We sell building toys through our own web shop and want a remote-controlled tracked brick robot: a standing figure that children of eight and over build from pin-and-beam bricks and then drive round the house.
It is a middle-priced gift, at about 30,000 sets a year, and failed drives and broken pieces are what bring such toys back to us.

1. The bricks must fit the sets that customers own: 8 mm grid, 4.8 mm pin holes, cross axles and studs, and 3.2 mm bars.
2. The robot runs on two link tracks, at 0.25 m/s or more on a hard floor. It turns on the spot without shedding a track, and it obeys our existing 2.4 GHz handset.
3. One charge gives half an hour of play. It recharges within three hours from a 5 V USB supply, with the micro-B cable that we pack.
4. Head, arms and hands are posed by hand and stay put while it drives. Each hand holds a flag or tool of 5 g on a 3.2 mm bar.
5. With its arms pointing forward it fits a shelf space 240 mm high, 150 mm wide and 180 mm long. It weighs under 550 g.
6. It must not fall over backwards when a child starts it at full speed.
7. A blocked track must not harm motor or battery, and the robot stops when the signal is lost.
8. A child builds it and takes it apart without tools and with nothing to wire. The battery can be reached only with a tool.
9. Parcel handling, or a fall from a 70 cm table once built, may part the bricks but must not break them.
10. It is for dry indoor use and must meet EN 71 and EN IEC 62115.

The designer's answer:

**What the tracks have to push**

1. I size the drive at the 550 g limit, a weight of 5.4 N. The axles are 88 mm apart, the tracks 96 mm, and the chain runs at a radius of 19 mm. With friction of 0.8 and the load spread evenly, a turn on the spot needs 0.8 × 5.4 × 88 / 4 = 95 N mm. That is 95 / 96 = 1.0 N per track, or 19 mN m at each sprocket. Starting at 0.25 g needs 0.55 × 2.45 / 2 × 19 = 13 mN m.

2. One motor with a steering clutch would save a motor, but it cannot run the tracks against each other. I use two brushed motors of size 130, one per track.

3. At 3.7 V such a motor gives 1 mN m at 7,400 rpm. A crown stage of 34:10 and one spur stage of 36:10 make 12.2 to 1, which at 70% efficiency gives 8.6 mN m: too little. A second spur stage makes 44 to 1. The sprocket then has 1 × 44 × 0.7 = 31 mN m at 168 rpm, and at 117.5 mm a turn the robot does 0.33 m/s.

**One closed box as the backbone**

4. Motors inside the track frames would leave the child wires to lead through the bricks. Both motors, the gears, cell and board therefore share one box of 128 × 40 × 32 mm, shut by four screws.

5. Laid flat with its outputs on the rear axle, the box would reach 28 mm past the front axle and stick out ahead of the tracks. The shoulders and deck would also need a column of their own. Standing up, it is that column: 14 pin holes in its sides carry the track frames, shoulders and deck. The price is a high mass centre.

6. All gear axes lie in the seam of the two shells, so gears and shafts are laid in from one side. Nylon runs on acetal in every mesh.

7. A seven-pitch acetal cross axle links each output to its sprocket, with a beam on one side and the outer rail on the other, 32 mm apart. With all the weight on one wheel it bends at 5.4 × 32 / 4 / 7.2 mm³ = 6 MPa. A stalled motor gives 71 mN m and twists it at about 9 MPa. Acetal yields at about 60 MPa in tension and 35 MPa in shear, so it carries both, even with the stress doubled at the cross's inner corners.

**A chain that closes without a tensioner**

8. The grid fixes the axle distance, so the link pitch has to suit it. Two straight runs take 176 mm, and ten-tooth wheels take ten links between them. A 12 mm pitch needs 296 mm: 24 links are 8 mm short and 25 leave 4 mm loose. At 11.75 mm, 25 links make 293.75 mm against 293.5 mm. With 0.02 mm of stretch per hinge the slack is about 0.7 mm, more than the 25 × 0.015 = 0.4 mm of mould error.

9. The sprocket teeth thin from 3.6 to 1.0 mm and run between two horns on each link, which form a funnel. This guides the chain in a turn on the spot.

**Starting without falling over**

10. Two stalled motors could pull 2 × 71 / 19 = 7.5 N, more than the robot weighs. I estimate that it rears above 0.34 g, so the controller is to ramp every change of speed at 0.25 g. Behind the tracks, two skids hang 5.8 mm above the floor and 35 mm behind the rear axle. They touch after about 10 degrees.

**Joints that a child can pose and pull apart**

11. Screwed clamps would need tools, and click hinges would limit the poses. Split acetal pins, 4.96 mm in 4.9 mm holes, are bearing and brake at once.

12. The shoulder's worst case is the arm held level: 5 g at 97 mm and a 20 g arm at half that reach make 14 mN m. I estimate the pin's friction at 30 mN m, to be tested.

13. The elbow turns about an upright pin. Gravity loads it when the arm is raised or lowered, with at most about 5 mN m against an estimated 16. A headed pin behind each upper arm keeps the forearm off the running track.

14. Pins, axles, clips and track links have to spring or slide, so they are acetal. Beams, panels and wheels are ABS; lamps and eyes are transparent polycarbonate.

**Power and protection**

15. A 500 mAh cell feeds both motors at rated load for 0.5 / (2 × 0.47 + 0.02) = 0.52 h. The charger takes 0.3 A from USB, so charging takes 1.7 h plus the final taper.

16. A stalled motor takes about 0.95 A. The controller is to stop any motor that takes over 0.7 A for a second. A 0.5 A resettable fuse in each bridge is to back this up, though it falls short (see point 7 of the check), and a 3 A fuse at the cell guards against short circuits.

17. Six leads, two to each motor and two to the cell, stay inside the box on keyed plugs. They are long enough to plug in with the shells side by side.

**Making it**

- Bricks, shells, gears and links: injection moulding. The links alone come to 1.5 million a year. Beams and shells have half a degree of draft, and holes that lie across the mould's opening need slides.
- Fits: pins are 0.06 mm tight, axles and studs 0.02 mm. The moulds must hold these sizes to 0.015 mm.
- Board: two-layer FR4, reflow-soldered.
- Bought: motors, cell, foam tape, switch, plugs, 2 × 36 mm steel dowels as gear shafts, and 2.2 × 9.5 mm tapping screws.

**At the factory**

1. Press the pinions on the motors.
2. Lay the output gears in the front shell, then the crown gears on their shaft, then the step gears, which roll into mesh.
3. Lay each motor in 3.2 mm too far back and slide it into mesh. Grease the gears and stick in the cell.
4. Fit light guide, button and board in the rear shell, plug in the leads, and close the box with four screws.

**By the child**

1. Pin the deck sides, track frames, chest and side panels round the box, with the sprockets on their axles.
2. Add lamps, arms, shoulder panels and head.
3. Snap the links into two strips, lay them round the wheels and close them.

For service the bricks come off by hand. The box then opens with a screwdriver.

**Check against the brief**

1. Brick fit: met by the 8 mm grid and nominal sizes: 4.9 mm holes for 4.8 mm pins, 4.7 mm axles, 4.8 mm studs and 3.2 mm bars. The grip is to be measured on first mouldings.
2. Speed: met on calculation with 3.7 V at the motor, 0.33 m/s at rated load; at that load 0.25 m/s needs about 3.1 V there, more than a nearly empty cell gives. The load of straight driving is to be worked out; if it is no lighter, the motors must be stronger, as other gearing alone gains too little. Track retention and handset link: to be tested. There are no encoders, so it may drift off a straight line.
3. Play: 31 minutes at rated load on calculation, a thin margin, to be tested. A cell aged to 80% gives 25 minutes, so it must be larger unless real play draws less. Charging: 1.7 h plus taper, to be tested.
4. Poses and 5 g in each hand: the estimates for shoulder and elbow hold at full reach; these, the neck and the wrists are to be tested. Creep may halve the grip of acetal pins in time, leaving the shoulder 15 mN m against 14, so its pin must get more grip.
5. Size: met, at 210 × 136 × 155 mm against 240 × 150 × 180 mm. Mass: 450 g estimated, to be weighed.
6. Starting: to be tested. It depends on the ramp, which has yet to be written, and on the skids.
7. Blocked track and lost signal: not yet met; the controller's part is to be written and tested. At rated load a motor takes 0.47 A, close to its fuse's 0.5 A, and such a fuse is sure to trip only at about 1 A, just above the 0.95 A of a stall, so it may trip in normal driving or miss a stall. In place of this fuse each bridge must get a cut-off circuit that opens after a second above 0.7 A, even if the controller hangs; its parts and board space are to be worked out, and false and missed trips are to be tested. The model that follows still lacks this circuit, and it must have it before it is released.
8. No wiring, and battery behind screws: met. Building and taking apart without tools: to be tested. With a plain cross hole, which grips along 6.2 mm, a sprocket may need about 49 N to slide on its axle, which is hard for an eight-year-old. The hole in sprockets and idlers is therefore eased at both ends and grips along the middle 3.1 mm only, which takes about 49 / 2 = 25 N; whether the wheel still runs true is to be tested. Studs may loosen from 5 to 3 N with use. Both are estimates to be tested. Other thick bricks still grip along 6.2 mm or more; their push is to be worked out, and their holes eased where needed.
9. Parcel and fall: to be tested. The set travels as loose bricks, and short pins should let go at about 25 N.
10. Standards: to be tested.

Cost: not costed. The many moulds are the main risk to a middle price.

Drive life: not shown. Brush and gear wear are to be worked out and run to the hours of play that the buyer has yet to name.

design.py (build123d, millimetres) builds the pieces and their assembly, and ends with product, the parts list, where each made piece names the folder of its shop programs. Part 1 of 3:

FILE: design.py
"""Tracked brick robot: a remote-controlled toy of moulded pin-and-beam bricks on two link tracks.

+x is the robot's left, +y its rear. The origin lies on the floor under the middle of the idlers' axis.
"""
import math
from functools import cache

from build123d import *

# ---- The brick system: 8 mm grid, 4.8 pin, cross axle and stud, 3.2 bar
P = 8
GAP = 0.1  # from a brick's face to its grid plane
THICK, THIN, WIDE = P - 2 * GAP, P / 2 - 2 * GAP, 7.6
DRAFT = 0.5  # on the sides of every brick
# By how much bars, split pins, the two tight ribs of an axle, studs and the motor's pinion are tight; brick moulds hold these sizes to 0.015
GRIP, PIN_GRIP, RIB_GRIP, STUD_GRIP, PINION_GRIP = 0.04, 0.06, 0.02, 0.02, 0.02
HOLE, RECESS, RECESS_DEEP = 4.9, 6.2, 0.8
CROSS, CROSS_ARM, LEAD_IN, LEAD_DEEP = 4.8, 1.8, 0.3, 0.8
AXLE = 4.7  # over the tips: runs free in a pin hole
PIN, PIN_SHANK, PIN_BORE, PIN_SLOT, PIN_SLOT_ROOT, PIN_GRIP_FROM = HOLE + PIN_GRIP, 4.8, 3.0, 1.2, 1.0, 1.8
BARB, LIP_LONG = 0.2, 0.7  # a pin's leg gives way by its barb, a third of what the slot allows
LIP = HOLE + 2 * BARB
BAND, BAND_SLOT = 0.8, P - 2 * PIN_SLOT_ROOT  # half the band by which a pin grips a middle hole, and the slot that lets it spring
COLLAR, COLLAR_HALF = 6.0, 0.85
SOCKET_CORNER, SOCKET_DEEP, STUD_HIGH, PLATE = 1.9, 1.9, 1.7, 3.2
PIVOT_END, PIVOT_SLOT = 1.5 * P + STUD_HIGH, 7.6  # the elbow's pin; its longer middle slot makes it turn before the forearm's pins do
STUD, BAR = 4.8, 3.2
CHAMFER, RIB = 0.3, 1.2
STEM, STEM_ROOT, STEM_LONG = 7.0, 1.0, 1.5 * P - GAP  # a connector's eight-sided stem
ROUND_STEM = 7.4
BUSH_WAIST, HALF_BUSH_WAIST, BUSH_FLANGE, BUSH_SLIT = 7.0, 6.6, 1.2, (1.0, 4.6)
CAP, CAP_RIM, CAP_HIGH, CAP_TOP = 7.4, 0.5, 1.6, 5.0
CORE_OUT_DEEP = 3.0
DIMPLE_WIDE, DIMPLE_FROM, DIMPLE_TO = 2.4, 1.0, 2.9  # the three-cornered dimples between a beam's holes, from its middle line

# ---- Where the rows of holes lie
COLUMN_X, SPACER_X, SILL_X, FRAME_X, TRACK_X, RAIL_X = P, 2 * P, 3 * P, 4 * P, 6 * P, 8 * P
IDLER_Y, DRIVE_Y, CHEST_Y, RIB_Y, NECK_Y = 0, 11 * P, 6 * P, 8 * P, 9 * P
TIE_Y = (4 * P, 7 * P)  # the two axles that tie each rail to the chassis
SILL_Y = (2 * P, 8 * P)  # the two upright pins of each sill
BOX_PIN_Y = (DRIVE_Y - P, DRIVE_Y + 2 * P)
AXLE_Z, PANEL_Z, RIB_Z, SHOULDER_Z, COLLAR_Z, DECK_Z, NECK_Z = 3 * P, 6 * P, 14 * P, 15.5 * P, 16 * P, 17 * P, 19 * P
PANEL_Y = 3 * P
ARM_X, SHOULDER_Y = 5.5 * P, 9 * P
LAMP_X, LAMP_SLANT = 2.5 * P, 45
BADGE_Z, BADGE_TILT, BADGE_NECK, BADGE_RUN, BADGE_ARM = 15 * P, 25, 4.4, 4, 8
ARM_RAISE, NOZZLE_RAISE, HEAD_NOD = 2, 18, 10
TAIL_LONG, TAIL_SLOPE = 3 * P, -37  # the rear sills end in skids, which catch the robot when it rears
STOP_HEAD = 10  # of the pin behind each upper arm that keeps the forearm off the running track

# ---- Arm, from its shoulder pin
ELBOW_DROP, FOREARM_Y, WRIST_Y = -5 * P, -4 * P, -9 * P
HANDLE_BAR, HANDLE_BASE, HANDLE_CHEEK = 9, 4.6, 1.4
BLOCK_FRONT, BLOCK_REAR, BLOCK_NECK, KEYHOLE_DEEP = GAP - P, 1.5 * P - GAP, 5.2, 4  # the shoulder block
ELBOW_WELL, ELBOW_WELL_DEEP = (6.0, 4.9), 3.4  # the open oval over the elbow's axle
CLIP_WIDE, CLIP_OUTER, CLIP_BORE, CLIP_MOUTH, CLIP_BAR = 4.4, 7.2, 3.1, 2.95, 4.2
CLIP_FOOT, CLIP_NECK, CLIP_THROAT, CLIP_TIP, CLIP_RELIEF = 0.9, 3.0, 0.9, 2.8, 1.6  # throat and tip: from the bar
ROD_LONG, ROD_SHANK, ROD_COLLAR, ROD_FLANGE = 1.5 * P - GAP, 4.2, (5.4, 4.5), (4.8, 0.8)
NOZZLE_LONG, NOZZLE_SMALL, NOZZLE_LARGE, NOZZLE_RIM, NOZZLE_RIM_LONG, NOZZLE_THROAT = 13, 7.4, 9.6, 10.8, 1.6, THICK - RECESS_DEEP

# ---- Head, from its neck pin
FACE_Y, JAW_Z, EYE_Z, BROW_Z = -30, 2 * P, 3 * P, 4 * P
EYE_X, CHEEK_X, CHEEK_DROP = 3 * P, 2 * P, 8.6  # the cheek links reach round under the eyes
CHEEK_Z = EYE_Z - CHEEK_DROP
FACE_ROW = [FACE_Y + k * P for k in range(7)]
BROW_SLANT, BROW_LONG, BROW_BAR, BROW_POCKET = 13, 3 * P, 7.4, 4.2
JAW_Y, JAW_CRANK = -42, 4  # each jaw hangs so far ahead of and below the tip of the nose
NOSE_Y, NOSE_Z = JAW_Y + JAW_CRANK, JAW_Z + JAW_CRANK
CLAW_OUTLINE, CLAW_THICK, CLAW_ROUND, CLAW_EDGE = ((-3.5, -1.8), (11.5, -9.7), (16.5, -4.6), (7.4, -4.6), (1, 4.5)), 4.4, 1.8, 1.4
FANG_AT, FANG_ROOT, FANG_TIP, FANG_LONG = (9.6, -6.8), 4.0, 2.0, 3.8
RAIL_BOSS, RAIL_WINDOW = (2 * P, 1.4), (8, 5.5)  # the cheek rail, from the middle of its first pitch
RAIL_WINDOW_X = THICK / 2 - RECESS_DEEP - GAP + RAIL_WINDOW[0] / 2
STRIP_FROM, STRIP_TO, STRIP_TOP, STRIP_OUT, STRIP_THICK = -1.5 * P, 3 * P, -1.8, 2.2, 1.4
DOME, DOME_RIM, DOME_HIGH, DOME_POCKET, DOME_POCKET_R = 2 * P - 2 * GAP, 2.2, 3.6, 3.4, 5.2
RIM_NOTCH, FOOT_GROOVE = 3.0, 0.4  # on domes and round plates
DISH_WALL, DISH_RISE = 1.3, 0.13
CONE_TOP, CONE_HIGH = 6.8, 9
MAST_TILT, MAST_TOWARD, STEM_RUN, STEM_ARM = 31, 129, 1.8, 4.0  # the antenna leans outward and back
FOOT_WIDE, FOOT_HIGH, FOOT_NECK, FOOT_NECK_HIGH, FOOT_TURN = 7.2, 5.8, 5.2, 2.8, -9
MAST_LONG, MAST_FOOT, MAST_STEP, MAST_KNOB, MAST_FLANGE = 17, 4.0, 7.5, 4.4, 5.8

# ---- Panels
SKIN = 1.5
PANEL_LONG, PANEL_LOW, PANEL_HIGH = 11 * P, 3 * P, 5 * P
PANEL_AXLE_HOLES = (3 * P, 7 * P)
PANEL_SLOT, PANEL_CHANNEL, PANEL_GROOVE_Y = (1.4, 7.2), (4.6, 8.4), 6
GROOVE, GROOVE_DEEP = 1.0, 0.45  # the lines on panels and fairings
BUMPER_LONG, BUMPER_STRAIGHT, BUMPER_WINDOW, BUMPER_POCKET_Y = 1.5 * P, 5, (2.9, 6.2), 7.4
SHOULDER_LONG, SHOULDER_OUT, SHOULDER_DROP, SHOULDER_R = 7 * P - 2 * GAP, 2 * P, P, 23.5
SHOULDER_HOLLOW = 42.2  # between the two end blocks
SHOULDER_WELL = (15, -5.1)  # how far out the two wells lie, and their floor
SHOULDER_GROOVE = (5.8, 1.4, 5 * P)  # how far out, wide and long
CHEST_R, CHEST_FLANGE, CHEST_SCOOP = 27, 7, 10
CHEST_GROOVE = (9, -19, 20)  # how far from the inner edge, its middle, and how long
CHEST_OUTLINE = ((-19.9, 11.9), (-19.9, -42.5), (-13, -42.5), (-4, -30), (-1.5, -14), (0.5, -5), (3.9, -3), (3.9, 11.9))
HOOD_R, HOOD_FLAT, HOOD_DROOP, HOOD_PIN = 20, 6, 2, (12.5, P, -5.5)
HOOD_OUTLINE = ((-3.9, -3.8), (4.1, -3.8), (4.1, -11.8), (19, -11.8), (18, 8), (1.5, 64), (-3.9, 64))
FIN_X, FIN_STUDS = 1.5 * P, (P / 2, 1.5 * P)  # the studs stand on the core box, so far behind its seam
FIN_LONG, FIN_HIGH, FIN_SLOPE, FIN_SOCKET = 20, 5, 4, 2.4
FIN_WINDOW, FIN_WINDOW_AT, FIN_WINDOW_DEEP = (14, 2.4), (4.2, 2.2), 0.6

# ---- Track: the pitch is that of the chain as it lies round both wheels
LINKS, LINK_PITCH, LINK_WIDE, TEETH = 25, 11.75, 38, 10
LINK_LONG, PITCH_R = LINK_PITCH - 0.4, LINK_PITCH / 2 / math.sin(math.pi / TEETH)
SHOE_UNDER, SHOE_TOP, TREAD_TOP, PAD_TOP = 1.9, 3.0, 3.6, AXLE_Z - PITCH_R  # above the hinge line
TREAD_PITCH, TREAD_WIDE, PAD, PAD_FLAT, PAD_CORE = 4.2, 1.8, 7.6, 5.2, 4.4
BARREL, BARREL_LONG, PEG, PEG_PLAY, SIDE_PLAY = 3.6, 11.6, 2.4, 0.2, 0.15
LINK_SLACK = 0.02  # each hinge can be pulled so much longer: 0.7 of slack in the chain, against 25 x 0.015 of mould error
EYE, EYE_Y = PEG + PEG_PLAY, (PEG_PLAY - LINK_PITCH) / 2 - LINK_SLACK
FINGER, FINGER_SLOT, THROAT, THROAT_DEEP = 0.85, 0.7, (-1.15, 0.9), 1.1  # a lug's springing side, and its mouth from the eye
LUG_WIDE, LUG_LONG, LUG_RAMP = 2.2, 4.8, 0.6
LUG_X = (BARREL_LONG + LUG_WIDE) / 2 + SIDE_PLAY
LINK_NOTCH = LINK_PITCH / 2 - LUG_LONG / 2 - 0.5
HORN_X, HORN_ROOT_X, HORN_TIP_X, HORN_Y, HORN_RAMP = 3.5, 0.9, 2.6, (-2.8, 4.8), 1.6  # two horns make a funnel for the tooth
TOOTH_ROOT_R, TOOTH_TIP_R, TOOTH_ROOT, TOOTH_TIP, TOOTH_WIDE, TOOTH_TIP_WIDE = 17.2, 19.7, 7.4, 5.4, 3.6, 1.0
RIM, RIM_WALL, RIM_STEP, WEB = 30.4, 1.5, (0.4, 2.4), 1.6
WHEEL_GRIP, WHEEL_EASE = (THICK - 2 * LEAD_DEEP) / 2, 0.1  # a wheel's cross hole grips along half the usual length, and is so much wider at both ends
IDLER_TURN, DRIVE_TURN = 72, 89
HUB_LONG, HUB_TIP, HUB_WAIST, HUB_DEEP, HUB_WALL = 22.4, 4.4, 8.2, 5.4, 0.9
TABLE_WIDE, TABLE_LONG, TABLE_TONGUE, TABLE_EDGE = 3 * P - 2 * GAP, 2 * P - 2 * GAP, 4 * P - 4 * GAP, 2.4  # the top of the frame inside each track

# ---- Core box, from its output axis: X across, Y up its length, Z from the seam into each shell
BOX_WIDE, BOX_LONG, BOX_BELOW, BOX_CORNER, BOX_EDGE, WALL = 5 * P - 2 * GAP, 16 * P - 2 * GAP, 1.5 * P - GAP, 2.4, 1.0, 1.6
FRONT_DEEP, REAR_DEEP, TOP_WALL = 1.5 * P - GAP, 2.5 * P - GAP, 1.3
ROOM_R, ROOT_R = WALL / 2, 0.5  # where floor, walls and bulkheads meet, and at the roots of the ribs
BOX_TOP, BOX_MID = BOX_LONG - BOX_BELOW, BOX_LONG / 2 - BOX_BELOW
FRONT_PINS = [z - AXLE_Z for z in (AXLE_Z, RIB_Z - P, SHOULDER_Z, DECK_Z)]
REAR_PINS = [z - AXLE_Z for z in (AXLE_Z, SHOULDER_Z, DECK_Z)]
MODULE, PRESSURE, SHIFT, BACKLASH = 0.5, 20, 0.3, 0.08
PINION_TEETH, WHEEL_TEETH, CROWN_TEETH = 10, 36, 34
STEP_RATIO, CROWN_RATIO = WHEEL_TEETH / PINION_TEETH, CROWN_TEETH / PINION_TEETH
CENTRES = MODULE * (PINION_TEETH + WHEEL_TEETH) / 2
STEP_Y, CROWN_Y = CENTRES, 2 * CENTRES
SHAFT, SHAFT_LONG, RUN_PLAY, END_PLAY, GEAR_HUB = 2, 36, 0.2, 0.15, 3.8
SEAM_RIB, SHAFT_SEAT = 1.1, SHAFT + 0.05
THRUST_X = SEAM_RIB / 2 + END_PLAY  # where the gears' hubs end, beside the rib in the middle of the box
CROWN_BACK, CROWN_INNER, CROWN_OUTER, CROWN_TIP, CROWN_ROOT = 3.0, 8.3, 9.3, 2.15, 3.25  # tip and root: from the motor's axis
CROWN_PAD_Y, CROWN_PAD_PLAY = CROWN_Y + 8.6, 0.1  # the pad that backs both crowns' rims where the pinions press on them
STEP_WHEEL, OUTPUT_WHEEL = (6.0, 8.5), (9.0, 11.8)
JOURNAL, SPIGOT, SPIGOT_RIB_X = 7.0, 3.6, 3.4
MOTOR_X, MOTOR_Y = 7.7, 39.5
MOTOR_ROUND, MOTOR_FLATS, MOTOR_LONG, MOTOR_NOSE, MOTOR_TAIL, MOTOR_SHAFT = 20, 15, 25, (6, 1.6), (10, 2), 9.5  # size 130
BULKHEADS = [MOTOR_Y - THRUST_X, MOTOR_Y + MOTOR_LONG / 2]  # they carry the motors
PINION_FLOOR, PINION_LONG, PINION_HUB = 0.8, 4.3, (5.6, 4)
PINION_Y = MOTOR_Y - MOTOR_SHAFT - PINION_FLOOR
TERMINAL = (2.5, 7.5)
MOTOR_SLIDE = 3.2  # a motor is laid in so far back, and slid along its shaft into mesh
CELL, CELL_Y, TAPE = (20, 35, 7), 89, 1  # pouch cell 702035
SCREW, SCREW_LONG, PILOT, SCREW_CLEAR, BOSS, BOSS_SPIGOT, WELL, WELL_TUBE, WELL_FLOOR = 2.2, 9.5, 1.7, 2.4, 4.6, 0.8, 4.6, 7.0, 2.6
CASE_SCREWS = [(s * x, y) for x, y in ((15, 32), (8, 112)) for s in (1, -1)]
BOARD, BOARD_Y, BOARD_Z, BOARD_CORNER = (35, 39, 1.2), 86.5, 8.2, 1.5
BOARD_TOP = BOARD_Z + BOARD[2]
BOARD_SCREWS = [(14, 82), (-14, 82)]
PROP, PROPS = 2.8, [(12, 95), (-12, 95), (0, 69.3)]  # posts of the front shell, which carry the board behind the switch and the socket
TONGUE_HIGH, SIDE_TONGUES, END_TONGUE = 2.5, ((1.5 * CENTRES, 5), (90, 10)), (6, 4)  # they lead the lid on; where, and how long
SWITCH_AT, LAMP_AT, USB_AT = (8, 96), (8, 88), (0, 72)
USB_WINDOW, USB_WELL, USB_FACE = (8.6, 3.8), (11.2, 9.1), BOARD_TOP + 8.5  # USB micro-B: round the socket, and round the plug's 10.6 x 8.5 body
SWITCH, PLUNGER, PLUNGER_TOP, STROKE = (5.8, 5.8, 5.4), 2.4, 9.2, 1.5
BUTTON, BUTTON_FLANGE, BUTTON_PLAY, BUTTON_PROUD, GUIDE, GUIDE_FLANGE, GUIDE_LONG = 5.6, 7.4, 0.3, STROKE, 2.8, 4.4, 8.8
PLUG, PLUG_PITCH, MOTOR_PLUG_Y, CELL_PLUG_Y = (8, 9, 6.6), 2, 82, 93  # CLIK-Mate 2.0, two poles
WIRE = 1.0
MOTOR_RPM, MOTOR_TORQUE, MOTOR_STALL, EFFICIENCY = 7400, 0.001, 0.0023, 0.7  # N m; with 3.7 V at the motor and 0.47 A, and stalled behind driver, shunt and PTC with 0.93 A
RATIO = CROWN_RATIO * STEP_RATIO**2


# ======== Features that many bricks share
def polar(r, angle):
    return r * math.cos(math.radians(angle)), r * math.sin(math.radians(angle))


def turned(*points):
    """A solid of revolution about Z from (radius, height) corners."""
    with BuildPart() as solid:
        with BuildSketch(Plane.XZ):
            Polygon(*points, align=None)
        revolve(axis=Axis.Z)
    return solid.part


def drafted(sketch, amount, both=False, draft=DRAFT):
    with BuildPart() as solid:
        extrude(sketch, amount=amount, both=both, taper=draft)
    return solid.part


def post(x, y, wide, long, root, tip, draft=DRAFT):
    """A rib or block that stands from the height root to the height tip, with draft."""
    with BuildSketch(Plane((x, y, root), x_dir=(1, 0, 0), z_dir=(0, 0, tip - root))) as foot:
        Rectangle(wide, long)
    return drafted(foot.sketch, abs(tip - root), draft=draft)


def peg(d, root, tip):
    """A round boss or core about Z that is d across at its tip, with draft."""
    return turned((0, root), (d / 2 + abs(tip - root) * math.tan(math.radians(DRAFT)), root), (d / 2, tip), (0, tip))


def cross(span, arm, z=0):
    with BuildSketch(Plane.XY.offset(z)) as section:
        Rectangle(span, arm)
        Rectangle(arm, span)
    return section.sketch


@cache
def pin_hole(long=THICK):
    """The standard pin hole along Z, with a recess at each mouth for a pin's collar or lip."""
    end, step = long / 2, long / 2 - RECESS_DEEP
    mouth = RECESS / 2 + 0.02
    return turned((0, -end), (mouth, -end), (RECESS / 2, -step), (HOLE / 2, -step), (HOLE / 2, step), (RECESS / 2, step), (mouth, end), (0, end))


@cache
def boss_hole():
    """A pin hole in a boss whose back takes the place of the lower recess."""
    return split(pin_hole(), Plane.XY.offset(RECESS_DEEP - THICK / 2 - 0.01), mode=Mode.PRIVATE)


def lip_window(way, side):
    """Half the window in which a pin's lip opens, at one end of a blind hole along X."""
    return post(way * (THICK - RECESS_DEEP) / 2, 0, RECESS_DEEP + 2 * GAP, LIP + GAP, 0, side * P / 2, draft=-DRAFT)


@cache
def cross_hole(long=THICK, blind=False):
    """The standard cross hole along Z, with a lead-in at the top and, unless it is blind, at the bottom."""
    end, slope = long / 2, math.degrees(math.atan2(LEAD_IN / 2, LEAD_DEEP))
    with BuildPart() as tool:
        extrude(cross(CROSS, CROSS_ARM), amount=end, both=True)
        for side in (1,) if blind else (1, -1):
            with PolarLocations(0, 2, angular_range=180):
                add(post(0, 0, CROSS + LEAD_IN, CROSS_ARM + LEAD_IN, side * end, side * (end - 2 * LEAD_DEEP), draft=slope))
    return tool.part


def socket(mouth, outward, upright=(0, 0, 1)):
    """A blind cross hole for one pitch of axle."""
    return Plane(mouth, x_dir=upright, z_dir=outward).location * Pos(0, 0, GAP / 2 - P / 2) * cross_hole(P - GAP, blind=True)


def pin_bore(top):
    """The bore of a pin, from Z = 0 up to its mouth, with draft."""
    return peg(PIN_BORE, top, 0)


@cache
def pin_end(pitches=1):
    """The split shank of a friction pin, from Z = 0 up. Its two legs end in sickle-shaped lips, which close to the round of the hole;
    their backs slope at 45 degrees, so a hand pulls the pin out. A middle hole is held by a slotted band alone."""
    top, last, r, slim = pitches * P - 2 * GAP, (pitches - 1) * P, HOLE / 2, PIN_SHANK / 2
    lip = top - LIP_LONG
    middle = [(slim, P / 2 - 1.5 * BAND), (PIN / 2, P / 2 - BAND), (PIN / 2, P / 2 + BAND), (slim, P / 2 + 1.5 * BAND)] if last else []
    grip = [(slim, last + PIN_GRIP_FROM - BAND / 2), (PIN / 2, last + PIN_GRIP_FROM), (PIN / 2, lip)]
    with BuildPart() as end:
        add(turned((0, 0), (slim, 0), *middle, *grip, (r - GAP, top), (0, top)))
        with GridLocations(2 * BARB, 0, 2, 1):
            add(turned((0, lip - GAP), (r - BARB - GAP, lip - GAP), (r, lip + BARB), (r - BARB - GAP / 2, top), (0, top)))
        add(pin_bore(top), mode=Mode.SUBTRACT)
        with BuildSketch(Plane.XZ):
            with Locations((0, top)):
                SlotOverall(2 * (top - last - PIN_SLOT_ROOT), PIN_SLOT, rotation=90)
            if last:
                with Locations((0, P / 2)):
                    SlotOverall(BAND_SLOT, PIN_SLOT, rotation=90)
        extrude(amount=P, both=True, mode=Mode.SUBTRACT)
    return end.part


def collar(low, high, bore=PIN_BORE):
    return turned((bore / 2, low), (COLLAR / 2, low), (COLLAR / 2, high), (bore / 2, high))


def axle_length(low, high):
    """A length of cross axle along Z, chamfered at both ends. Only one pair of ribs is tight, so the hole springs oval."""
    r = AXLE / 2
    with BuildPart() as bar:
        with BuildSketch(Plane.XY.offset(low)):
            Rectangle(P, CROSS_ARM + RIB_GRIP)
            Rectangle(CROSS_ARM - 0.02, P)
        extrude(amount=high - low)
        add(turned((0, low), (r - CHAMFER, low), (r, low + CHAMFER), (r, high - CHAMFER), (r - CHAMFER, high), (0, high)), mode=Mode.INTERSECT)
    return bar.part


def stud(z, bore=0):
    """The standard stud on a face at the height z."""
    top = z + STUD_HIGH
    return turned((bore / 2, z - GAP), (STUD / 2, z - GAP), (STUD / 2, top - 0.15), (STUD / 2 - 0.15, top), (bore / 2, top))


def stud_socket(deep=SOCKET_DEEP):
    """The room for a stud, from Z = 0 up: four flats grip it."""
    with BuildPart() as room:
        with BuildSketch():
            RectangleRounded(STUD - STUD_GRIP, STUD - STUD_GRIP, SOCKET_CORNER)
        extrude(amount=deep)
    return room.part


FLIP, ACROSS, ALONG = Rot(0, 180, 0), Rot(-90, 0, 0), Rot(0, 90, 0)  # turn Z to -Z, to Y and to X


# ======== Beams and cross blocks
@cache
def dimples(thick):
    """The four dimples between two holes along X, two in each face."""
    with BuildSketch(Plane.XY.offset(thick / 2)) as mouth:
        Polygon((0, DIMPLE_FROM), (DIMPLE_WIDE / 2, DIMPLE_TO), (-DIMPLE_WIDE / 2, DIMPLE_TO), align=None)
    with BuildPart() as tool:
        with Locations(Rot(), FLIP), PolarLocations(0, 2):
            add(drafted(mouth.sketch, -RECESS_DEEP, draft=2))
    return tool.part


def beam(cells, thick=THICK):
    """A row of holes along X. O: pin hole and X: cross hole along Z; o and x: the same along Y."""
    last = (len(cells) - 1) * P
    with BuildPart() as brick:
        with BuildSketch() as plan:
            if last:
                with Locations((last / 2, 0)):
                    SlotCenterToCenter(last, WIDE)
            else:
                Circle(WIDE / 2)
            for x, way, cell in ((0, -1, cells[0]), (last, 1, cells[-1])):
                if cell.islower():
                    with Locations((x + way * P / 4, 0)):
                        Rectangle(P / 2, WIDE)
        extrude(plan.sketch, amount=thick / 2, both=True, taper=DRAFT)
        for x, way, cell in ((0, -1, cells[0]), (last, 1, cells[-1])):
            if cell.islower():
                with BuildSketch(Plane.XZ) as corners:
                    with Locations((x + way * P / 2, 0)):
                        Rectangle(P, P)
                    with Locations((x, 0)):
                        Circle(thick / 2, mode=Mode.SUBTRACT)
                extrude(corners.sketch, amount=P, both=True, mode=Mode.SUBTRACT)
        for k, cell in enumerate(cells):
            with Locations(Pos(k * P, 0, 0) * (ACROSS if cell.islower() else Rot())):
                add(pin_hole(thick) if cell in "Oo" else cross_hole(thick), mode=Mode.SUBTRACT)
            if k and cells[k - 1:k + 1].isupper():
                add(Pos((k - 0.5) * P, 0, 0) * dimples(thick), mode=Mode.SUBTRACT)
    return brick.part


def bent_beam(corners, holes):
    """A beam along a path of corners; holes: (x, y, O or X). A long span between two holes is cored out from both faces."""
    with BuildPart() as brick:
        with BuildSketch() as plan:
            for a, b in zip(corners, corners[1:]):
                SlotCenterPoint(((a[0] + b[0]) / 2, (a[1] + b[1]) / 2), b, WIDE)
            inside = [v for v in plan.vertices() if all(math.dist((v.X, v.Y), c) > WIDE / 2 + 0.01 for c in corners)]
            if inside:
                fillet(inside, 0.5)
        extrude(plan.sketch, amount=THICK / 2, both=True, taper=DRAFT)
        for x, y, cell in holes:
            with Locations((x, y)):
                add(pin_hole() if cell == "O" else cross_hole(), mode=Mode.SUBTRACT)
        for a, b in zip(holes, holes[1:]):
            span = math.dist(a[:2], b[:2])
            middle = Pos((a[0] + b[0]) / 2, (a[1] + b[1]) / 2, 0)
            if span > P + 1:
                with Locations(middle, middle * FLIP):
                    add(peg(span - P, THICK / 2, THICK / 2 - CORE_OUT_DEEP), mode=Mode.SUBTRACT)
            else:
                add(middle * Rot(0, 0, math.degrees(math.atan2(b[1] - a[1], b[0] - a[0]))) * dimples(THICK), mode=Mode.SUBTRACT)
    return brick.part


CELLS = {
    "mixed_beam_2": "XO", "mixed_beam_5": "XOXOX", "cross_beam": "XX", "thin_beam_2": "XX", "thin_beam_4": "XXXX", "thin_beam_5": "XOXOX",
    "cross_block_2": "Xo", "cross_block_3": "OOo", "ear_block": "Oo", "deck_block": "OOOOOOo", "collar_block": "ooOOOOOoo",
}


@cache
def make_beam(holes):
    return beam("O" * holes)


@cache
def make_mixed_beam(holes):
    return beam(CELLS[f"mixed_beam_{holes}"])


@cache
def make_cross_beam():
    return beam(CELLS["cross_beam"])


@cache
def make_thin_beam(holes):
    return beam(CELLS[f"thin_beam_{holes}"], THIN)


@cache
def make_cross_block(holes):
    return beam(CELLS[f"cross_block_{holes}"])


@cache
def make_ear_block():
    return beam(CELLS["ear_block"])


@cache
def make_shoulder_block():
    """X runs down the arm from the shoulder's axle and Y to the rear: a long head with an open keyhole in its front, over a slit barrel."""
    barrel, underside = 2 * P, P + THICK / 2
    with BuildPart() as block:
        with BuildSketch(Plane.XZ.offset(-BLOCK_REAR)):
            with Locations((P / 2, 0)):
                SlotCenterToCenter(P, THICK)
        extrude(amount=BLOCK_REAR - BLOCK_FRONT)
        with Locations((barrel, 0)):
            add(beam("X"))
        add([post(barrel - P / 2, 0, P, BLOCK_NECK, 0, side * THICK / 2) for side in (1, -1)])
        with Locations((0, 0), (barrel, 0)):
            add(cross_hole(), mode=Mode.SUBTRACT)
        add(peg(RECESS, THICK / 2, THICK / 2 - RECESS_DEEP), mode=Mode.SUBTRACT)
        with Locations((barrel, -P / 2, 0)):
            Box(BUSH_SLIT[0], P - CROSS_ARM, BUSH_SLIT[1], mode=Mode.SUBTRACT)
        with BuildSketch(Plane.XZ.offset(-BLOCK_FRONT)):
            with Locations((0, 0), (P, 0)):
                add(cross(CROSS, CROSS_ARM))
            Rectangle(P, CROSS_ARM, align=(Align.MIN, Align.CENTER))
        extrude(amount=-KEYHOLE_DEEP, mode=Mode.SUBTRACT)
        add([socket((P, BLOCK_FRONT, 0), (0, -1, 0)), socket((underside, P, 0), (1, 0, 0))], mode=Mode.SUBTRACT)
        add([Pos(0, P, 0) * peg(HOLE, -THICK / 2, THICK / 2 - SKIN), post(P - 1, 2.8, 5, 2.6, -THICK / 2, THICK / 2 - SKIN, draft=1)], mode=Mode.SUBTRACT)  # cored from one side
    return block.part


@cache
def make_arm_link():
    """Three pin holes under one pitch of axle."""
    with BuildPart() as link:
        add([beam("OOO"), ALONG * axle_length(2 * GAP - 1.5 * P, -HOLE / 2 - RIB / 2)])
    return link.part


@cache
def make_deck_block():
    return beam(CELLS["deck_block"])


@cache
def make_collar_block():
    return beam(CELLS["collar_block"])


@cache
def make_corner_beam():
    return bent_beam([(0, P), (0, 0), (3 * P, 0)], [(0, P, "X"), *((k * P, 0, "O") for k in range(4))])


@cache
def make_tail_beam():
    """Five holes in a row, and three more down the skid"""
    skid = [polar(r, TAIL_SLOPE) for r in range(P, TAIL_LONG + 1, P)]
    return bent_beam([(-4 * P, 0), (0, 0), skid[-1]], [*((k * P, 0, "O") for k in range(-4, 1)), *((*place, "O") for place in skid)])


@cache
def make_lamp_bracket():
    root, middle, tip = (COLUMN_X - LAMP_X, 0), polar(P, LAMP_SLANT), polar(2 * P, LAMP_SLANT)
    return bent_beam([root, (0, 0), tip], [(*place, "O") for place in (root, (0, 0), middle, tip)])


@cache
def make_cheek_link():
    path = [(0, CHEEK_DROP), (0, 0), (P, 0)]
    return bent_beam(path, [(*place, "O") for place in path])


@cache
def make_left_cheek_rail():
    """X runs to the rear, Y up and Z outward: a pin hole in its end, a window, a boss with a pin hole, and a thin strip below them."""
    start, end, r = GAP - P / 2, RAIL_BOSS[0], WIDE / 2
    with BuildPart() as rail:
        with BuildSketch() as plan:
            with BuildLine():
                top, back = (end, RAIL_BOSS[1] + r), (end + r, RAIL_BOSS[1])
                Polyline(top, (P, r), (start, r), (start, -r), (end + r, -r), back)
                RadiusArc(back, top, -r)
            make_face()
        half = drafted(plan.sketch, THICK / 2)
        add([half, mirror(half, Plane.XY, mode=Mode.PRIVATE)])
        add(post((STRIP_FROM + STRIP_TO) / 2, STRIP_TOP - STRIP_THICK / 2, STRIP_TO - STRIP_FROM, STRIP_THICK, THICK / 2 - GAP, THICK / 2 + STRIP_OUT))
        add([Rot(0, -90, 0) * boss_hole(), Pos(*RAIL_BOSS) * pin_hole(), post(RAIL_WINDOW_X, 0, *RAIL_WINDOW, -THICK / 2, THICK / 2)], mode=Mode.SUBTRACT)
    return rail.part


@cache
def make_right_cheek_rail():
    with BuildPart() as rail:
        add(mirror(make_left_cheek_rail(), Plane.XY, mode=Mode.PRIVATE))
    return rail.part


@cache
def make_brow():
    """A smooth round bar between two hubs."""
    with BuildPart() as brow:
        with Locations((0, 0), (BROW_LONG, 0)):
            add(beam("O"))
        with Locations(Pos(BROW_LONG / 2, 0, 0) * ALONG):
            Cylinder(BROW_BAR / 2, BROW_LONG)
        with Locations((0, 0), (BROW_LONG, 0)):
            add(pin_hole(), mode=Mode.SUBTRACT)
        add(post(BROW_LONG / 2, 0, BROW_LONG - P - RIB, BROW_POCKET, -THICK / 2, RIB, draft=1), mode=Mode.SUBTRACT)  # cored from behind
    return brow.part


@cache
def make_frame_table():
    """The flat top of a track frame: a broad block with a cross hole along each edge, and a tongue between the uprights at each end."""
    with BuildPart() as table:
        with BuildSketch() as plan:
            Rectangle(TABLE_WIDE, TABLE_LONG)
            Rectangle(THICK, TABLE_TONGUE)
        extrude(plan.sketch, amount=THICK / 2, both=True, taper=DRAFT)
        fillet([edge for edge in table.edges().filter_by(Axis.Y) if abs(edge.center().X) > P and abs(edge.center().Z) > 1], TABLE_EDGE)
        with Locations(*(Pos(x, 0, 0) * ACROSS for x in (P, -P))):
            add(cross_hole(TABLE_LONG), mode=Mode.SUBTRACT)
        with BuildSketch(Plane.XY.offset(-THICK / 2)) as hollow:
            RectangleRounded(THICK - 2 * SKIN, TABLE_TONGUE - 2 * SKIN, 0.8)
            RectangleRounded(2 * (P - CROSS / 2 - RIB), TABLE_LONG - 2 * SKIN, 0.8)
        add(drafted(hollow.sketch, THICK - SKIN, draft=1), mode=Mode.SUBTRACT)
    return table.part


@cache
def make_neck_link():
    path = [(0, 0), (0, P), (FACE_ROW[3], JAW_Z), (FACE_ROW[2], JAW_Z)]
    return bent_beam(path, [(*place, "O") for place in path])


@cache
def make_nose():
    """Runs up the face from the jaws' red axle and back along the crown of the head."""
    crown = [(y, BROW_Z, "X" if y in (FACE_ROW[4], FACE_ROW[6]) else "O") for y in FACE_ROW]
    return bent_beam([(NOSE_Y, NOSE_Z), (FACE_Y, BROW_Z), (FACE_ROW[-1], BROW_Z)], [(NOSE_Y, NOSE_Z, "X"), ((NOSE_Y + FACE_Y) / 2, (NOSE_Z + BROW_Z) / 2, "O"), *crown])


@cache
def make_jaw_link():
    """A thin crank with two cross holes, from the jaw's axle up to the tip of the nose."""
    with BuildPart() as link:
        with BuildSketch() as plan:
            SlotCenterPoint((JAW_CRANK / 2, JAW_CRANK / 2), (JAW_CRANK, JAW_CRANK), WIDE)
        extrude(plan.sketch, amount=THIN / 2, both=True, taper=DRAFT)
        with Locations((0, 0), (JAW_CRANK, JAW_CRANK)):
            add(cross_hole(THIN), mode=Mode.SUBTRACT)
    return link.part


@cache
def make_jaw():
    """X runs to the rear and Y up: a round hub, and a rounded claw that runs back under the cheek and ends in a fang."""
    fang = Pos(*FANG_AT) * Rot(90, 0, 0)
    with BuildPart() as jaw:
        with BuildSketch() as claw:
            Polygon(*CLAW_OUTLINE, align=None)
            fillet(claw.vertices(), CLAW_ROUND)
        extrude(amount=CLAW_THICK / 2, both=True)
        fillet(jaw.faces().filter_by(Plane.XY).edges(), CLAW_EDGE)
        add([peg(WIDE - GAP, 0, THICK / 2), peg(WIDE - GAP, 0, -THICK / 2)])
        with BuildPart(mode=Mode.PRIVATE) as point:
            add(turned((0, 0), (FANG_ROOT / 2, 0), (FANG_TIP / 2, FANG_LONG), (0, FANG_LONG)))
            fillet(point.edges().sort_by(Axis.Z)[-1], FANG_TIP / 2)
        add(fang * point.part)
        add(cross_hole(), mode=Mode.SUBTRACT)
    return jaw.part


# ======== Connectors and bushes
def sleeve(long):
    """An eight-sided stem along Z."""
    with BuildPart() as stem:
        with BuildSketch():
            RegularPolygon(STEM / 2, 8, major_radius=False, rotation=22.5)
        extrude(amount=long / 2, both=True)
    return stem.part


def connector(cells, ways, plain=False):
    """A hub of one or two holes along Z, with a stem toward each way along X that takes an axle, or, if plain, is round and takes a clip."""
    last = (len(cells) - 1) * P
    with BuildPart() as brick:
        add(beam(cells))
        for way in ways:
            root = last if way > 0 else 0
            with Locations(Pos(root + way * (STEM_LONG + STEM_ROOT) / 2, 0, 0) * ALONG):
                if plain:
                    Cylinder(ROUND_STEM / 2, STEM_LONG - STEM_ROOT)
                else:
                    add(sleeve(STEM_LONG - STEM_ROOT))
            mouth = (root + way * STEM_LONG, 0, 0)
            if plain:
                r, deep = HOLE / 2, P - GAP
                add(Pos(mouth) * ALONG * turned((0, -deep), (r, -deep), (r, -CHAMFER), (r + CHAMFER, 0), (0, 0)), mode=Mode.SUBTRACT)
                for side in (1, -1):  # a window for the pin's lip
                    add(post(P / 2 + RECESS_DEEP + GAP - RIB / 2, 0, RIB, LIP + GAP, 0, side * P / 2, draft=-DRAFT), mode=Mode.SUBTRACT)
            else:
                add(socket(mouth, (way, 0, 0)), mode=Mode.SUBTRACT)
        with Locations((last, 0, 0)):
            add(pin_hole() if cells[-1] == "O" else cross_hole(), mode=Mode.SUBTRACT)
    return brick.part


@cache
def make_end_connector():
    return connector("O", [1])


@cache
def make_straight_connector():
    return connector("O", [1, -1])


@cache
def make_elbow():
    with BuildPart() as elbow:
        add(connector("XX", [1]))
        with BuildSketch(Plane.XY.offset(THICK / 2)) as well:
            SlotOverall(*ELBOW_WELL)
        add(drafted(well.sketch, -ELBOW_WELL_DEEP, draft=1), mode=Mode.SUBTRACT)
    return elbow.part


@cache
def make_clip_holder():
    return connector("O", [1], plain=True)


def bush(long, waist, slit):
    end, flange = long / 2, long / 2 - BUSH_FLANGE
    with BuildPart() as ring:
        add(turned((0, -end), (WIDE / 2, -end), (WIDE / 2, -flange), (waist / 2, -flange), (waist / 2, flange), (WIDE / 2, flange), (WIDE / 2, end), (0, end)))
        add(cross_hole(long), mode=Mode.SUBTRACT)
        if slit:
            Box(BUSH_SLIT[0], P, BUSH_SLIT[1], mode=Mode.SUBTRACT)
    return ring.part


@cache
def make_bush():
    return bush(THICK, BUSH_WAIST, slit=True)


@cache
def make_half_bush():
    return bush(THIN, HALF_BUSH_WAIST, slit=False)


@cache
def make_neck_base():
    """A block three pitches square: five upright pin holes in a cross, and a level tube at each corner."""
    long = 3 * P - 2 * GAP
    with BuildPart() as base:
        with BuildSketch() as plan:
            Rectangle(long, WIDE)
            SlotCenterToCenter(2 * P, WIDE, rotation=90)
        extrude(plan.sketch, amount=THICK / 2, both=True, taper=DRAFT)
        with Locations(*(Pos(0, y, 0) * ALONG for y in (P, -P))):
            Cylinder(ROUND_STEM / 2, long)
        for s in (1, -1):
            with Locations((s * P, P), (s * P, -P)):
                add(Rot(0, s * 90, 0) * boss_hole(), mode=Mode.SUBTRACT)
                add([lip_window(-s, side) for side in (1, -1)], mode=Mode.SUBTRACT)
        with GridLocations(2 * P, P, 2, 2):  # webs between the tubes and the cross
            Box(P - 2 * RIB, RIB, 2 * SKIN)
        with Locations((0, 0), (P, 0), (-P, 0), (0, P), (0, -P)):
            add(pin_hole(), mode=Mode.SUBTRACT)
    return base.part


# ======== Pins and axles
def friction_pin(pitches):
    """One pitch below its collar and so many above it."""
    with BuildPart() as pin:
        add([pin_end(pitches), FLIP * pin_end(), collar(-COLLAR_HALF, COLLAR_HALF, PIN_SHANK)])
    return pin.part


@cache
def make_pin():
    return friction_pin(1)


@cache
def make_long_pin():
    return friction_pin(2)


@cache
def make_axle_pin(pitches=1):
    """A friction pin below Z = 0 and so many pitches of axle above it."""
    with BuildPart() as pin:
        add([FLIP * pin_end(), collar(-COLLAR_HALF, 0, 0), axle_length(-2 * CHAMFER, pitches * P - 2 * GAP)])
    return pin.part


@cache
def make_stud_pin():
    with BuildPart() as pin:
        add([FLIP * pin_end(), collar(-COLLAR_HALF, 0, PIN_SHANK), stud(GAP, PIN_BORE)])
    return pin.part


@cache
def make_pivot_pin():
    """Three pitches of friction pin that grips each hole by a slotted band, with a stud's length more at each end."""
    end, r, slim, tip = PIVOT_END, PIN / 2, PIN_SHANK / 2, (HOLE + STUD_GRIP) / 2
    bore = PIN_BORE / 2 + end * math.tan(math.radians(DRAFT))
    bands = [(r, BAND), (slim, 1.5 * BAND), (slim, P - 1.5 * BAND), (r, P - BAND), (r, P + BAND), (slim, P + 1.5 * BAND)]
    upper = [*bands, (slim, 1.5 * P - BAND / 2), (tip, 1.5 * P), (tip, end - CHAMFER), (tip - CHAMFER, end), (bore, end)]
    with BuildPart() as pin:
        add(turned(*((x, -z) for x, z in upper[::-1]), *upper, (PIN_BORE / 2, 0)))
        with BuildSketch(Plane.XZ):
            SlotOverall(PIVOT_SLOT, PIN_SLOT, rotation=90)
            with GridLocations(0, 2 * P, 1, 2):
                SlotOverall(BAND_SLOT, PIN_SLOT, rotation=90)
        extrude(amount=P, both=True, mode=Mode.SUBTRACT)
    return pin.part


def knuckle_pin(run, tilt, arm):
    """A friction pin with a knuckle, behind which it ends in a stud."""
    bend = Pos(0, 0, run) * Rot(0, tilt, 0)
    with BuildPart() as pin:
        add([FLIP * pin_end(), collar(-COLLAR_HALF, 0, 0)])
        add([peg(BADGE_NECK, -GAP, run), bend * peg(BADGE_NECK, arm - RIB, 0)])
        with Locations((0, 0, run)):
            Sphere(BADGE_NECK / 2 + 0.4)
        add([bend * collar(arm - RIB - GAP, arm - GAP, 0), bend * stud(arm - GAP)])
    return pin.part


@cache
def make_badge_pin():
    return knuckle_pin(BADGE_RUN, BADGE_TILT, BADGE_ARM)


@cache
def make_antenna_pin():
    return knuckle_pin(STEM_RUN, MAST_TILT, STEM_ARM)


@cache
def make_eye_pin():
    """Two pitches of friction pin under a round eye, whose hole lies along Y."""
    eye = Pos(0, 0, P / 2) * ACROSS
    with BuildPart() as pin:
        add([FLIP * pin_end(2), collar(-COLLAR_HALF, P / 4, 0), eye * beam("O")])
        add(eye * pin_hole(), mode=Mode.SUBTRACT)
    return pin.part


@cache
def make_axle(pitches):
    end = pitches * P / 2 - 2 * GAP
    return axle_length(-end, end)


@cache
def make_stop_axle():
    """Seven pitches long; its flange lies in the recess of the last hole."""
    end = 3.5 * P - GAP
    with BuildPart() as axle:
        add([axle_length(GAP - end, end + GAP), collar(end - RECESS_DEEP + GAP / 2, end - 2 * GAP, 0)])
    return axle.part


@cache
def make_idler_axle():
    """Five pitches long; its round head lies in the recess of the first hole."""
    end = 2.5 * P - GAP
    with BuildPart() as axle:
        add([axle_length(GAP - end, end - GAP), collar(-end, RECESS_DEEP - GAP / 2 - end, 0)])
    return axle.part


def cap():
    return turned((0, 0), (CAP / 2, GAP), (CAP / 2, CAP_RIM), (CAP_TOP / 2, CAP_HIGH), (0, CAP_HIGH))


@cache
def make_cap_axle(pitches=1.5):
    """So many pitches of axle under a round head."""
    with BuildPart() as axle:
        add([axle_length(2 * GAP - pitches * P, 2 * CHAMFER), cap()])
    return axle.part


@cache
def make_cap_pin():
    with BuildPart() as pin:
        add([FLIP * pin_end(), collar(-COLLAR_HALF, CHAMFER, 0), cap()])
    return pin.part


@cache
def make_stop_pin():
    """A friction pin with a hollow stem one pitch long and a cupped head as thick as a thin beam"""
    top, r = P + GAP + THIN, STOP_HEAD / 2
    with BuildPart() as pin:
        add([FLIP * pin_end(), collar(-COLLAR_HALF, 0, PIN_SHANK)])
        add(turned((0, 0), (COLLAR / 2, 0), (COLLAR / 2, P + GAP), (r, P + GAP), (r, top - CHAMFER), (r - CHAMFER, top), (0, top)))
        add([pin_bore(top), peg(STOP_HEAD - 2 * SKIN, top, P + GAP + SKIN)], mode=Mode.SUBTRACT)
    return pin.part


@cache
def make_rod_axle():
    """One pitch of axle under a stepped rod."""
    (wide, high), (flange, thick), r = ROD_COLLAR, ROD_FLANGE, ROD_SHANK / 2
    with BuildPart() as rod:
        add(axle_length(2 * GAP - P, 2 * CHAMFER))
        add(turned((0, 0), (wide / 2, 0), (wide / 2, high), (r, high + CHAMFER), (r, ROD_LONG - thick), (flange / 2, ROD_LONG - thick), (flange / 2, ROD_LONG), (0, ROD_LONG)))
    return rod.part


# ======== Round pieces and small fittings
def dome():
    r = DOME / 2
    with BuildPart() as lens:
        with BuildSketch(Plane.XZ):
            with BuildLine():
                Polyline((0, DOME_HIGH), (0, 0), (r, 0), (r - GAP, DOME_RIM))
                TangentArc((0, DOME_HIGH), (r - GAP, DOME_RIM), tangent=(1, 0))
            make_face()
        revolve(axis=Axis.Z)
        add(stud_socket(), mode=Mode.SUBTRACT)
        with PolarLocations(DOME_POCKET_R, 4):
            add(peg(DOME_POCKET, 0, RIB), mode=Mode.SUBTRACT)
        with PolarLocations(r, 4):
            add(post(0, 0, 2 * (r - DOME_POCKET_R), RIM_NOTCH, 0, RIB), mode=Mode.SUBTRACT)
    return lens.part


@cache
def make_lens():
    return dome()


@cache
def make_badge():
    return dome()


@cache
def make_round_plate():
    r, high, tube = DOME / 2, PLATE - GAP, STUD / 2 + 1
    with BuildPart() as plate:
        add(peg(DOME, 0, high))
        add(stud_socket(), mode=Mode.SUBTRACT)
        add(turned((tube, 0), (r - RIB, 0), (r - RIB - GAP, SOCKET_DEEP), (tube + GAP, SOCKET_DEEP)), mode=Mode.SUBTRACT)
        add(turned((r - FOOT_GROOVE, 0), (DOME, 0), (DOME, FOOT_GROOVE), (r - FOOT_GROOVE, FOOT_GROOVE)), mode=Mode.SUBTRACT)
        with PolarLocations(r, 4):
            add(post(0, 0, 4 * RIB, RIM_NOTCH, 0, SOCKET_DEEP), mode=Mode.SUBTRACT)
        add(stud(high, PIN_BORE))
    return plate.part


@cache
def make_dish(pitches):
    """A shallow bowl on a stud socket, with a bar hole through its middle."""
    r, hub = pitches * P / 2 - GAP, STUD / 2 + 1
    rim = RIB + DISH_RISE * pitches * P
    with BuildPart() as dish:
        with BuildSketch(Plane.XZ):
            with BuildLine():
                Polyline((hub, RIB), (hub, 0), (BAR / 2, 0), (BAR / 2, PLATE), (hub, PLATE))
                TangentArc((hub, PLATE), (r - 1, rim + DISH_WALL), tangent=(1, 0))
                Polyline((r - 1, rim + DISH_WALL), (r, rim + DISH_WALL), (r, rim))
                TangentArc((hub, RIB), (r, rim), tangent=(1, 0.1))
            make_face()
        revolve(axis=Axis.Z)
        add(stud_socket(), mode=Mode.SUBTRACT)
    return dish.part


@cache
def make_cone():
    with BuildPart() as cone:
        add(turned((0, 0), (THICK / 2, 0), (CONE_TOP / 2, CONE_HIGH), (0, CONE_HIGH)))
        add(stud(CONE_HIGH))
        add(socket((0, 0, 0), (0, 0, -1), (1, 0, 0)), mode=Mode.SUBTRACT)
    return cone.part


@cache
def make_antenna_foot():
    """A square block on a stud socket, with a round neck that ends in a hollow stud."""
    neck = FOOT_HIGH + FOOT_NECK_HIGH
    with BuildPart() as foot:
        add([post(0, 0, FOOT_WIDE, FOOT_WIDE, 0, FOOT_HIGH), peg(FOOT_NECK, FOOT_HIGH, neck), stud(neck)])
        add([stud_socket(), peg(PIN_BORE, 0, neck + STUD_HIGH)], mode=Mode.SUBTRACT)
    return foot.part


@cache
def make_mast():
    r, knob = (BAR + GRIP) / 2, MAST_LONG - 2.4
    return turned((0, -RIB), (r, -RIB), (r, 0), (MAST_FOOT / 2, 0), (MAST_FOOT / 2, MAST_STEP), (r, MAST_STEP + CHAMFER), (r, knob - 1), (MAST_FLANGE / 2, knob - 1),
                  (MAST_FLANGE / 2, knob), (MAST_KNOB / 2, knob), (MAST_KNOB / 2, MAST_LONG), (0, MAST_LONG))


@cache
def make_tile():
    with BuildPart() as tile:
        with BuildSketch():
            RectangleRounded(THICK, THICK, 1.5)
        extrude(amount=PLATE, taper=1)
        Cylinder(HOLE / 2, 2 * SOCKET_DEEP, mode=Mode.SUBTRACT)
    return tile.part

@cache
def make_clip():
    """A round C that closes on the standard 3.2 bar, on a friction pin."""
    mouth, throat, top = CLIP_MOUTH / 2, CLIP_BAR + CLIP_THROAT, CLIP_BAR + CLIP_OUTER / 2
    with BuildPart() as clip:
        add([FLIP * pin_end(), collar(0, CLIP_FOOT, 0)])
        with BuildSketch(Plane.XZ):
            Rectangle(CLIP_NECK, CLIP_BAR, align=(Align.CENTER, Align.MIN))
            with Locations((0, CLIP_BAR)):
                Circle(CLIP_OUTER / 2)
                Circle(CLIP_BORE / 2, mode=Mode.SUBTRACT)
            with Locations((0, CLIP_BAR - CLIP_BORE / 2)):  # a notch in the back of the C lets the jaws spring
                Circle(CLIP_RELIEF / 2, mode=Mode.SUBTRACT)
            Polygon((-mouth, CLIP_BAR), (mouth, CLIP_BAR), (mouth, throat), (mouth + CHAMFER, top), (-mouth - CHAMFER, top), (-mouth, throat), align=None, mode=Mode.SUBTRACT)
            Rectangle(P, 2 * (CLIP_BAR + CLIP_TIP), mode=Mode.INTERSECT)  # blunt tips
        extrude(amount=CLIP_WIDE / 2, both=True)
    return clip.part


@cache
def make_bar_handle():
    """A friction pin with a fork that holds a piece of the standard 3.2 bar."""
    cheek = CLIP_WIDE / 2 + GAP + HANDLE_CHEEK / 2
    with BuildPart() as handle:
        add([FLIP * pin_end(), collar(-COLLAR_HALF, HANDLE_BASE - RIB, PIN_BORE)])
        with Locations((0, 0, HANDLE_BASE - RIB / 2)):
            Box(2 * cheek + HANDLE_CHEEK, COLLAR, RIB)
        with BuildSketch(Plane.YZ.offset(cheek), Plane.YZ.offset(-cheek)):
            with Locations((0, HANDLE_BAR)):
                Circle(COLLAR / 2)
            with Locations((0, (HANDLE_BAR + HANDLE_BASE) / 2)):
                Rectangle(COLLAR, HANDLE_BAR - HANDLE_BASE)
        extrude(amount=HANDLE_CHEEK / 2, both=True)
        with Locations(Pos(0, 0, HANDLE_BAR) * ALONG):
            Cylinder(BAR / 2, 2 * cheek)
    return handle.part


@cache
def make_nozzle():
    rim, mouth = NOZZLE_LONG - NOZZLE_RIM_LONG, NOZZLE_LARGE / 2 - RIB
    return turned((HOLE / 2 + CHAMFER, 0), (NOZZLE_SMALL / 2, 0), (NOZZLE_LARGE / 2, rim), (NOZZLE_RIM / 2, rim), (NOZZLE_RIM / 2, NOZZLE_LONG),
                  (mouth, NOZZLE_LONG), (RECESS / 2, NOZZLE_THROAT), (HOLE / 2, NOZZLE_THROAT), (HOLE / 2, CHAMFER))


@cache
def make_deck_fin():
    """A long slope on two studs, with a window in each side."""
    start, end = GAP - P / 2, FIN_LONG - P / 2
    with BuildPart() as fin:
        with BuildSketch():
            Polygon((start, 0), (end, 0), (end - FIN_SLOPE, FIN_HIGH - 1), (start + P, FIN_HIGH), (start + GAP, FIN_HIGH), align=None)
        extrude(amount=THICK / 2, both=True)
        with Locations(*(Pos(k * P, 0, 0) * ACROSS for k in range(len(FIN_STUDS)))):
            add(stud_socket(FIN_SOCKET), mode=Mode.SUBTRACT)
        for side in (1, -1):
            add(post(*FIN_WINDOW_AT, *FIN_WINDOW, side * THICK / 2, side * (THICK / 2 - FIN_WINDOW_DEEP)), mode=Mode.SUBTRACT)
    return fin.part


# ======== Panels
@cache
def make_left_side_panel():
    """X runs to the rear, Y up and Z outward; the origin is the lowest hole of its front end."""
    front, rear, bottom = GAP - P / 2, PANEL_LONG - P / 2 - GAP, -WIDE / 2
    low, high, end = PANEL_LOW - P + WIDE / 2, PANEL_HIGH - P + WIDE / 2, PANEL_LONG - P
    knee, crest = 1.5 * P, end - 1.5 * P
    bosses = [(P, 0), (P, 2 * P), (end - P, 0), (end - P, 2 * P), (end - P, 4 * P)]
    windows = [(P, P), (end - P, P), (end - P, 3 * P)]
    with BuildPart() as panel:
        with BuildSketch():
            Polygon((front, bottom), (rear, bottom), (rear, high), (crest, high), (knee, low), (front, low), align=None)
        extrude(amount=THICK / 2, both=True, taper=DRAFT)
        with BuildSketch(Plane.XY.offset(-THICK / 2)) as field:
            Polygon((knee + RIB, WIDE / 2 + RIB), (crest - RIB, WIDE / 2 + RIB), (crest - RIB, high - SKIN - CHAMFER), (knee + RIB, low - SKIN), align=None)
        add(drafted(field.sketch, THICK - SKIN, draft=2), mode=Mode.SUBTRACT)
        add(post(end / 2, PANEL_GROOVE_Y, crest - knee - P / 2, GROOVE, THICK / 2, THICK / 2 - GROOVE_DEEP), mode=Mode.SUBTRACT)
        with Locations(*bosses):
            add(pin_hole(), mode=Mode.SUBTRACT)
            with Locations(Rot(), FLIP):
                r, floor = WIDE / 2 + GAP, THICK / 2 - GROOVE_DEEP
                add(turned((r + GAP, floor), (r + GROOVE - GAP, floor), (r + GROOVE, THICK / 2), (r, THICK / 2)), mode=Mode.SUBTRACT)
        for x, y in windows:  # a channel from boss to boss, and beside it a slot for the lip of the end hole's pin
            toward = -1 if x == P else 1
            for side in (1, -1):
                add(post(x, y, *PANEL_CHANNEL, side * THICK / 2, side * SKIN / 2), mode=Mode.SUBTRACT)
                add(post(x + toward * (P - THICK / 2 + RECESS_DEEP - PANEL_SLOT[0] / 2), y, *PANEL_SLOT, side * THICK / 2, 0), mode=Mode.SUBTRACT)
            add(Pos(x + toward * P, y, 0) * ALONG * pin_hole(), mode=Mode.SUBTRACT)
        for x, y in bosses:
            way = -1 if x == P else 1
            add(Pos(x + way * P, y, 0) * Rot(0, way * 90, 0) * peg(HOLE, THICK / 2, RIB - THICK / 2), mode=Mode.SUBTRACT)
        for x in range(2 * P, end - P, P):
            if x in PANEL_AXLE_HOLES:
                add(Pos(x, GAP, 0) * ACROSS * FLIP * Pos(0, 0, GAP / 2) * cross_hole(P - GAP, blind=True), mode=Mode.SUBTRACT)
            else:
                add(Pos(x, 0, 0) * ACROSS * peg(HOLE, -P / 2, WIDE / 2 - RIB), mode=Mode.SUBTRACT)
    return panel.part


@cache
def make_right_side_panel():
    with BuildPart() as panel:
        add(mirror(make_left_side_panel(), Plane.XY, mode=Mode.PRIVATE))
    return panel.part


@cache
def make_bumper_cap():
    """X runs forward from its seat on the side panel."""
    half, nose, shoulder = PANEL_LOW / 2 - GAP, P / 2, P - 1
    with BuildPart() as cap:
        with BuildSketch():
            Polygon((GAP, -half), (BUMPER_STRAIGHT, -half), (BUMPER_LONG, -nose), (BUMPER_LONG, nose), (BUMPER_STRAIGHT, half), (GAP, half), align=None)
        extrude(amount=THICK / 2, both=True, taper=DRAFT)
        for side in (1, -1):
            add(post(shoulder + BUMPER_WINDOW[0] / 2, 0, *BUMPER_WINDOW, side * THICK / 2, 0), mode=Mode.SUBTRACT)
            add(Pos(0, side * BUMPER_POCKET_Y, 0) * ALONG * turned((0, 0), (2.9, 0), (2.6, 4.4), (1.2, 6.2), (0, 6.2)), mode=Mode.SUBTRACT)
        add(Pos(P / 2, 0, 0) * ALONG * pin_hole(), mode=Mode.SUBTRACT)
    return cap.part


def shoulder_section(less=0):
    """The shoulder panel's outline across its length, or the room so far inside it."""
    top, outer = THICK / 2, (SHOULDER_OUT, -SHOULDER_DROP)
    slant = math.degrees(math.atan2(SHOULDER_R - top - SHOULDER_DROP, SHOULDER_OUT))
    meet = Vector(outer) + Vector(polar(top - less, slant))
    with BuildSketch(Plane.XZ) as section:
        with BuildLine():
            TangentArc((0, top - less), meet, tangent=(1, 0))
            TangentArc((outer[0] + top - less, outer[1]), meet, tangent=(0, 1))
            floor = outer[1] - top - (1 if less else 0)
            Polyline((outer[0] + top - less, outer[1]), (outer[0] + top - less - GAP, floor), (less - top + (-3 if less else 1) * GAP, floor), (less - top, top - less), (0, top - less))
        make_face()
    return section.sketch


def shoulder_pocket(side):
    """The pocket between the two holes of an end block."""
    with BuildSketch(Plane.XZ.offset(-side * SHOULDER_LONG / 2)) as mouth:
        Polygon((4.3, RIB - THICK / 2), (12, RIB - THICK / 2), (8.6, 0.6), (4.3, 2.1), align=None)
    return drafted(mouth.sketch, side * (THICK - RECESS_DEEP - RIB))


@cache
def make_shoulder_panel():
    """X runs outward from its inner pair of end holes."""
    r, outer, end = THICK / 2, (SHOULDER_OUT, -SHOULDER_DROP), SHOULDER_LONG / 2
    inside = SHOULDER_HOLLOW / 2
    with BuildPart() as panel:
        extrude(shoulder_section(), amount=end, both=True)
        with BuildSketch(Plane.XZ):  # underside, round both tubes
            Polygon((-P, 0), (-P, -2 * P), (3 * P, -2 * P), (3 * P, outer[1]), (outer[0] - r, outer[1]), (outer[0] - r - GAP, -r), (0, -r), (0, 0), align=None)
            with Locations((0, 0), outer):
                Circle(r, mode=Mode.SUBTRACT)
        extrude(amount=end, both=True, mode=Mode.SUBTRACT)
        with BuildPart(mode=Mode.SUBTRACT):  # hollow between the two end blocks
            extrude(shoulder_section(SKIN), amount=inside, both=True)
            add(post(P, 0, 5 * P, 2 * inside, -2 * P, P), mode=Mode.INTERSECT)
        add(post(SHOULDER_GROOVE[0], 0, *SHOULDER_GROOVE[1:], r, r - 1.1), mode=Mode.SUBTRACT)
        for y in (-2 * P, 0, 2 * P):
            add(post(0.5, y, P + 0.8, WIDE, r - 1, -r))
            add(socket((-r, y, 0), (-1, 0, 0)), mode=Mode.SUBTRACT)
        for side in (1, -1):
            well = Pos(SHOULDER_WELL[0], side * 2 * P, 0)
            add(post(outer[0] + r, side * 2 * P, P, THICK, -2 * P, outer[1]), mode=Mode.SUBTRACT)  # a notch in the skirt
            with BuildPart():  # a tube round the well, tied to the end block
                add([well * peg(WIDE, r, outer[1] - r + GAP), post(SHOULDER_WELL[0], side * (2 * P + 3), WIDE - 0.6, 6, r, outer[1] - 1)])
                extrude(shoulder_section(SKIN / 4), amount=end, both=True, mode=Mode.INTERSECT)
            add([well * peg(RECESS, r, SHOULDER_WELL[1]), well * peg(HOLE, -2 * P, 0)], mode=Mode.SUBTRACT)
            add([Pos(x, side * (end - r), z) * Rot(-side * 90, 0, 0) * boss_hole() for x, z in ((0, 0), outer)], mode=Mode.SUBTRACT)
            add(shoulder_pocket(side), mode=Mode.SUBTRACT)
    return panel.part


def chest_fairing():
    """The left one: X outward and Y up from its pin, Z forward."""
    inner, crown = CHEST_OUTLINE[0]
    with BuildPart() as fairing:
        barrel = Pos(inner, 0, crown - CHEST_R) * ACROSS
        with BuildPart(mode=Mode.PRIVATE) as outer:
            with Locations(barrel):
                Cylinder(CHEST_R, 12 * P)
            with BuildSketch(Plane.XY.offset(-THICK / 2)) as plan:
                Polygon(*CHEST_OUTLINE[::-1], align=None)
                fillet(plan.vertices().group_by(Axis.Y)[1], CHEST_R)
                fillet(plan.vertices().group_by(Axis.Y)[0], 3)
            extrude(amount=3 * P, dir=(0, 0, 1), mode=Mode.INTERSECT)
        add(outer.part)
        with Locations(barrel):
            Cylinder(CHEST_R - SKIN, 12 * P, mode=Mode.SUBTRACT)
        with BuildPart():  # the wall of the scoop, the flange along the inner edge
            add(peg(CHEST_SCOOP, crown, 0))
            add(post(inner + SKIN / 2, -14, SKIN, 50, crown, crown - CHEST_FLANGE))
            add(outer.part, mode=Mode.INTERSECT)
        add([peg(WIDE, 0, THICK / 2), peg(WIDE, 0, -THICK / 2)])
        add(peg(WIDE + GAP, crown, THICK / 2), mode=Mode.SUBTRACT)
        out, middle, long = CHEST_GROOVE
        add(post(inner + out, middle, GROOVE, long, crown, crown - CHEST_R + math.sqrt(CHEST_R**2 - out**2) - GROOVE_DEEP), mode=Mode.SUBTRACT)
        add(pin_hole(), mode=Mode.SUBTRACT)
    return fairing.part


@cache
def make_left_chest_fairing():
    return chest_fairing()
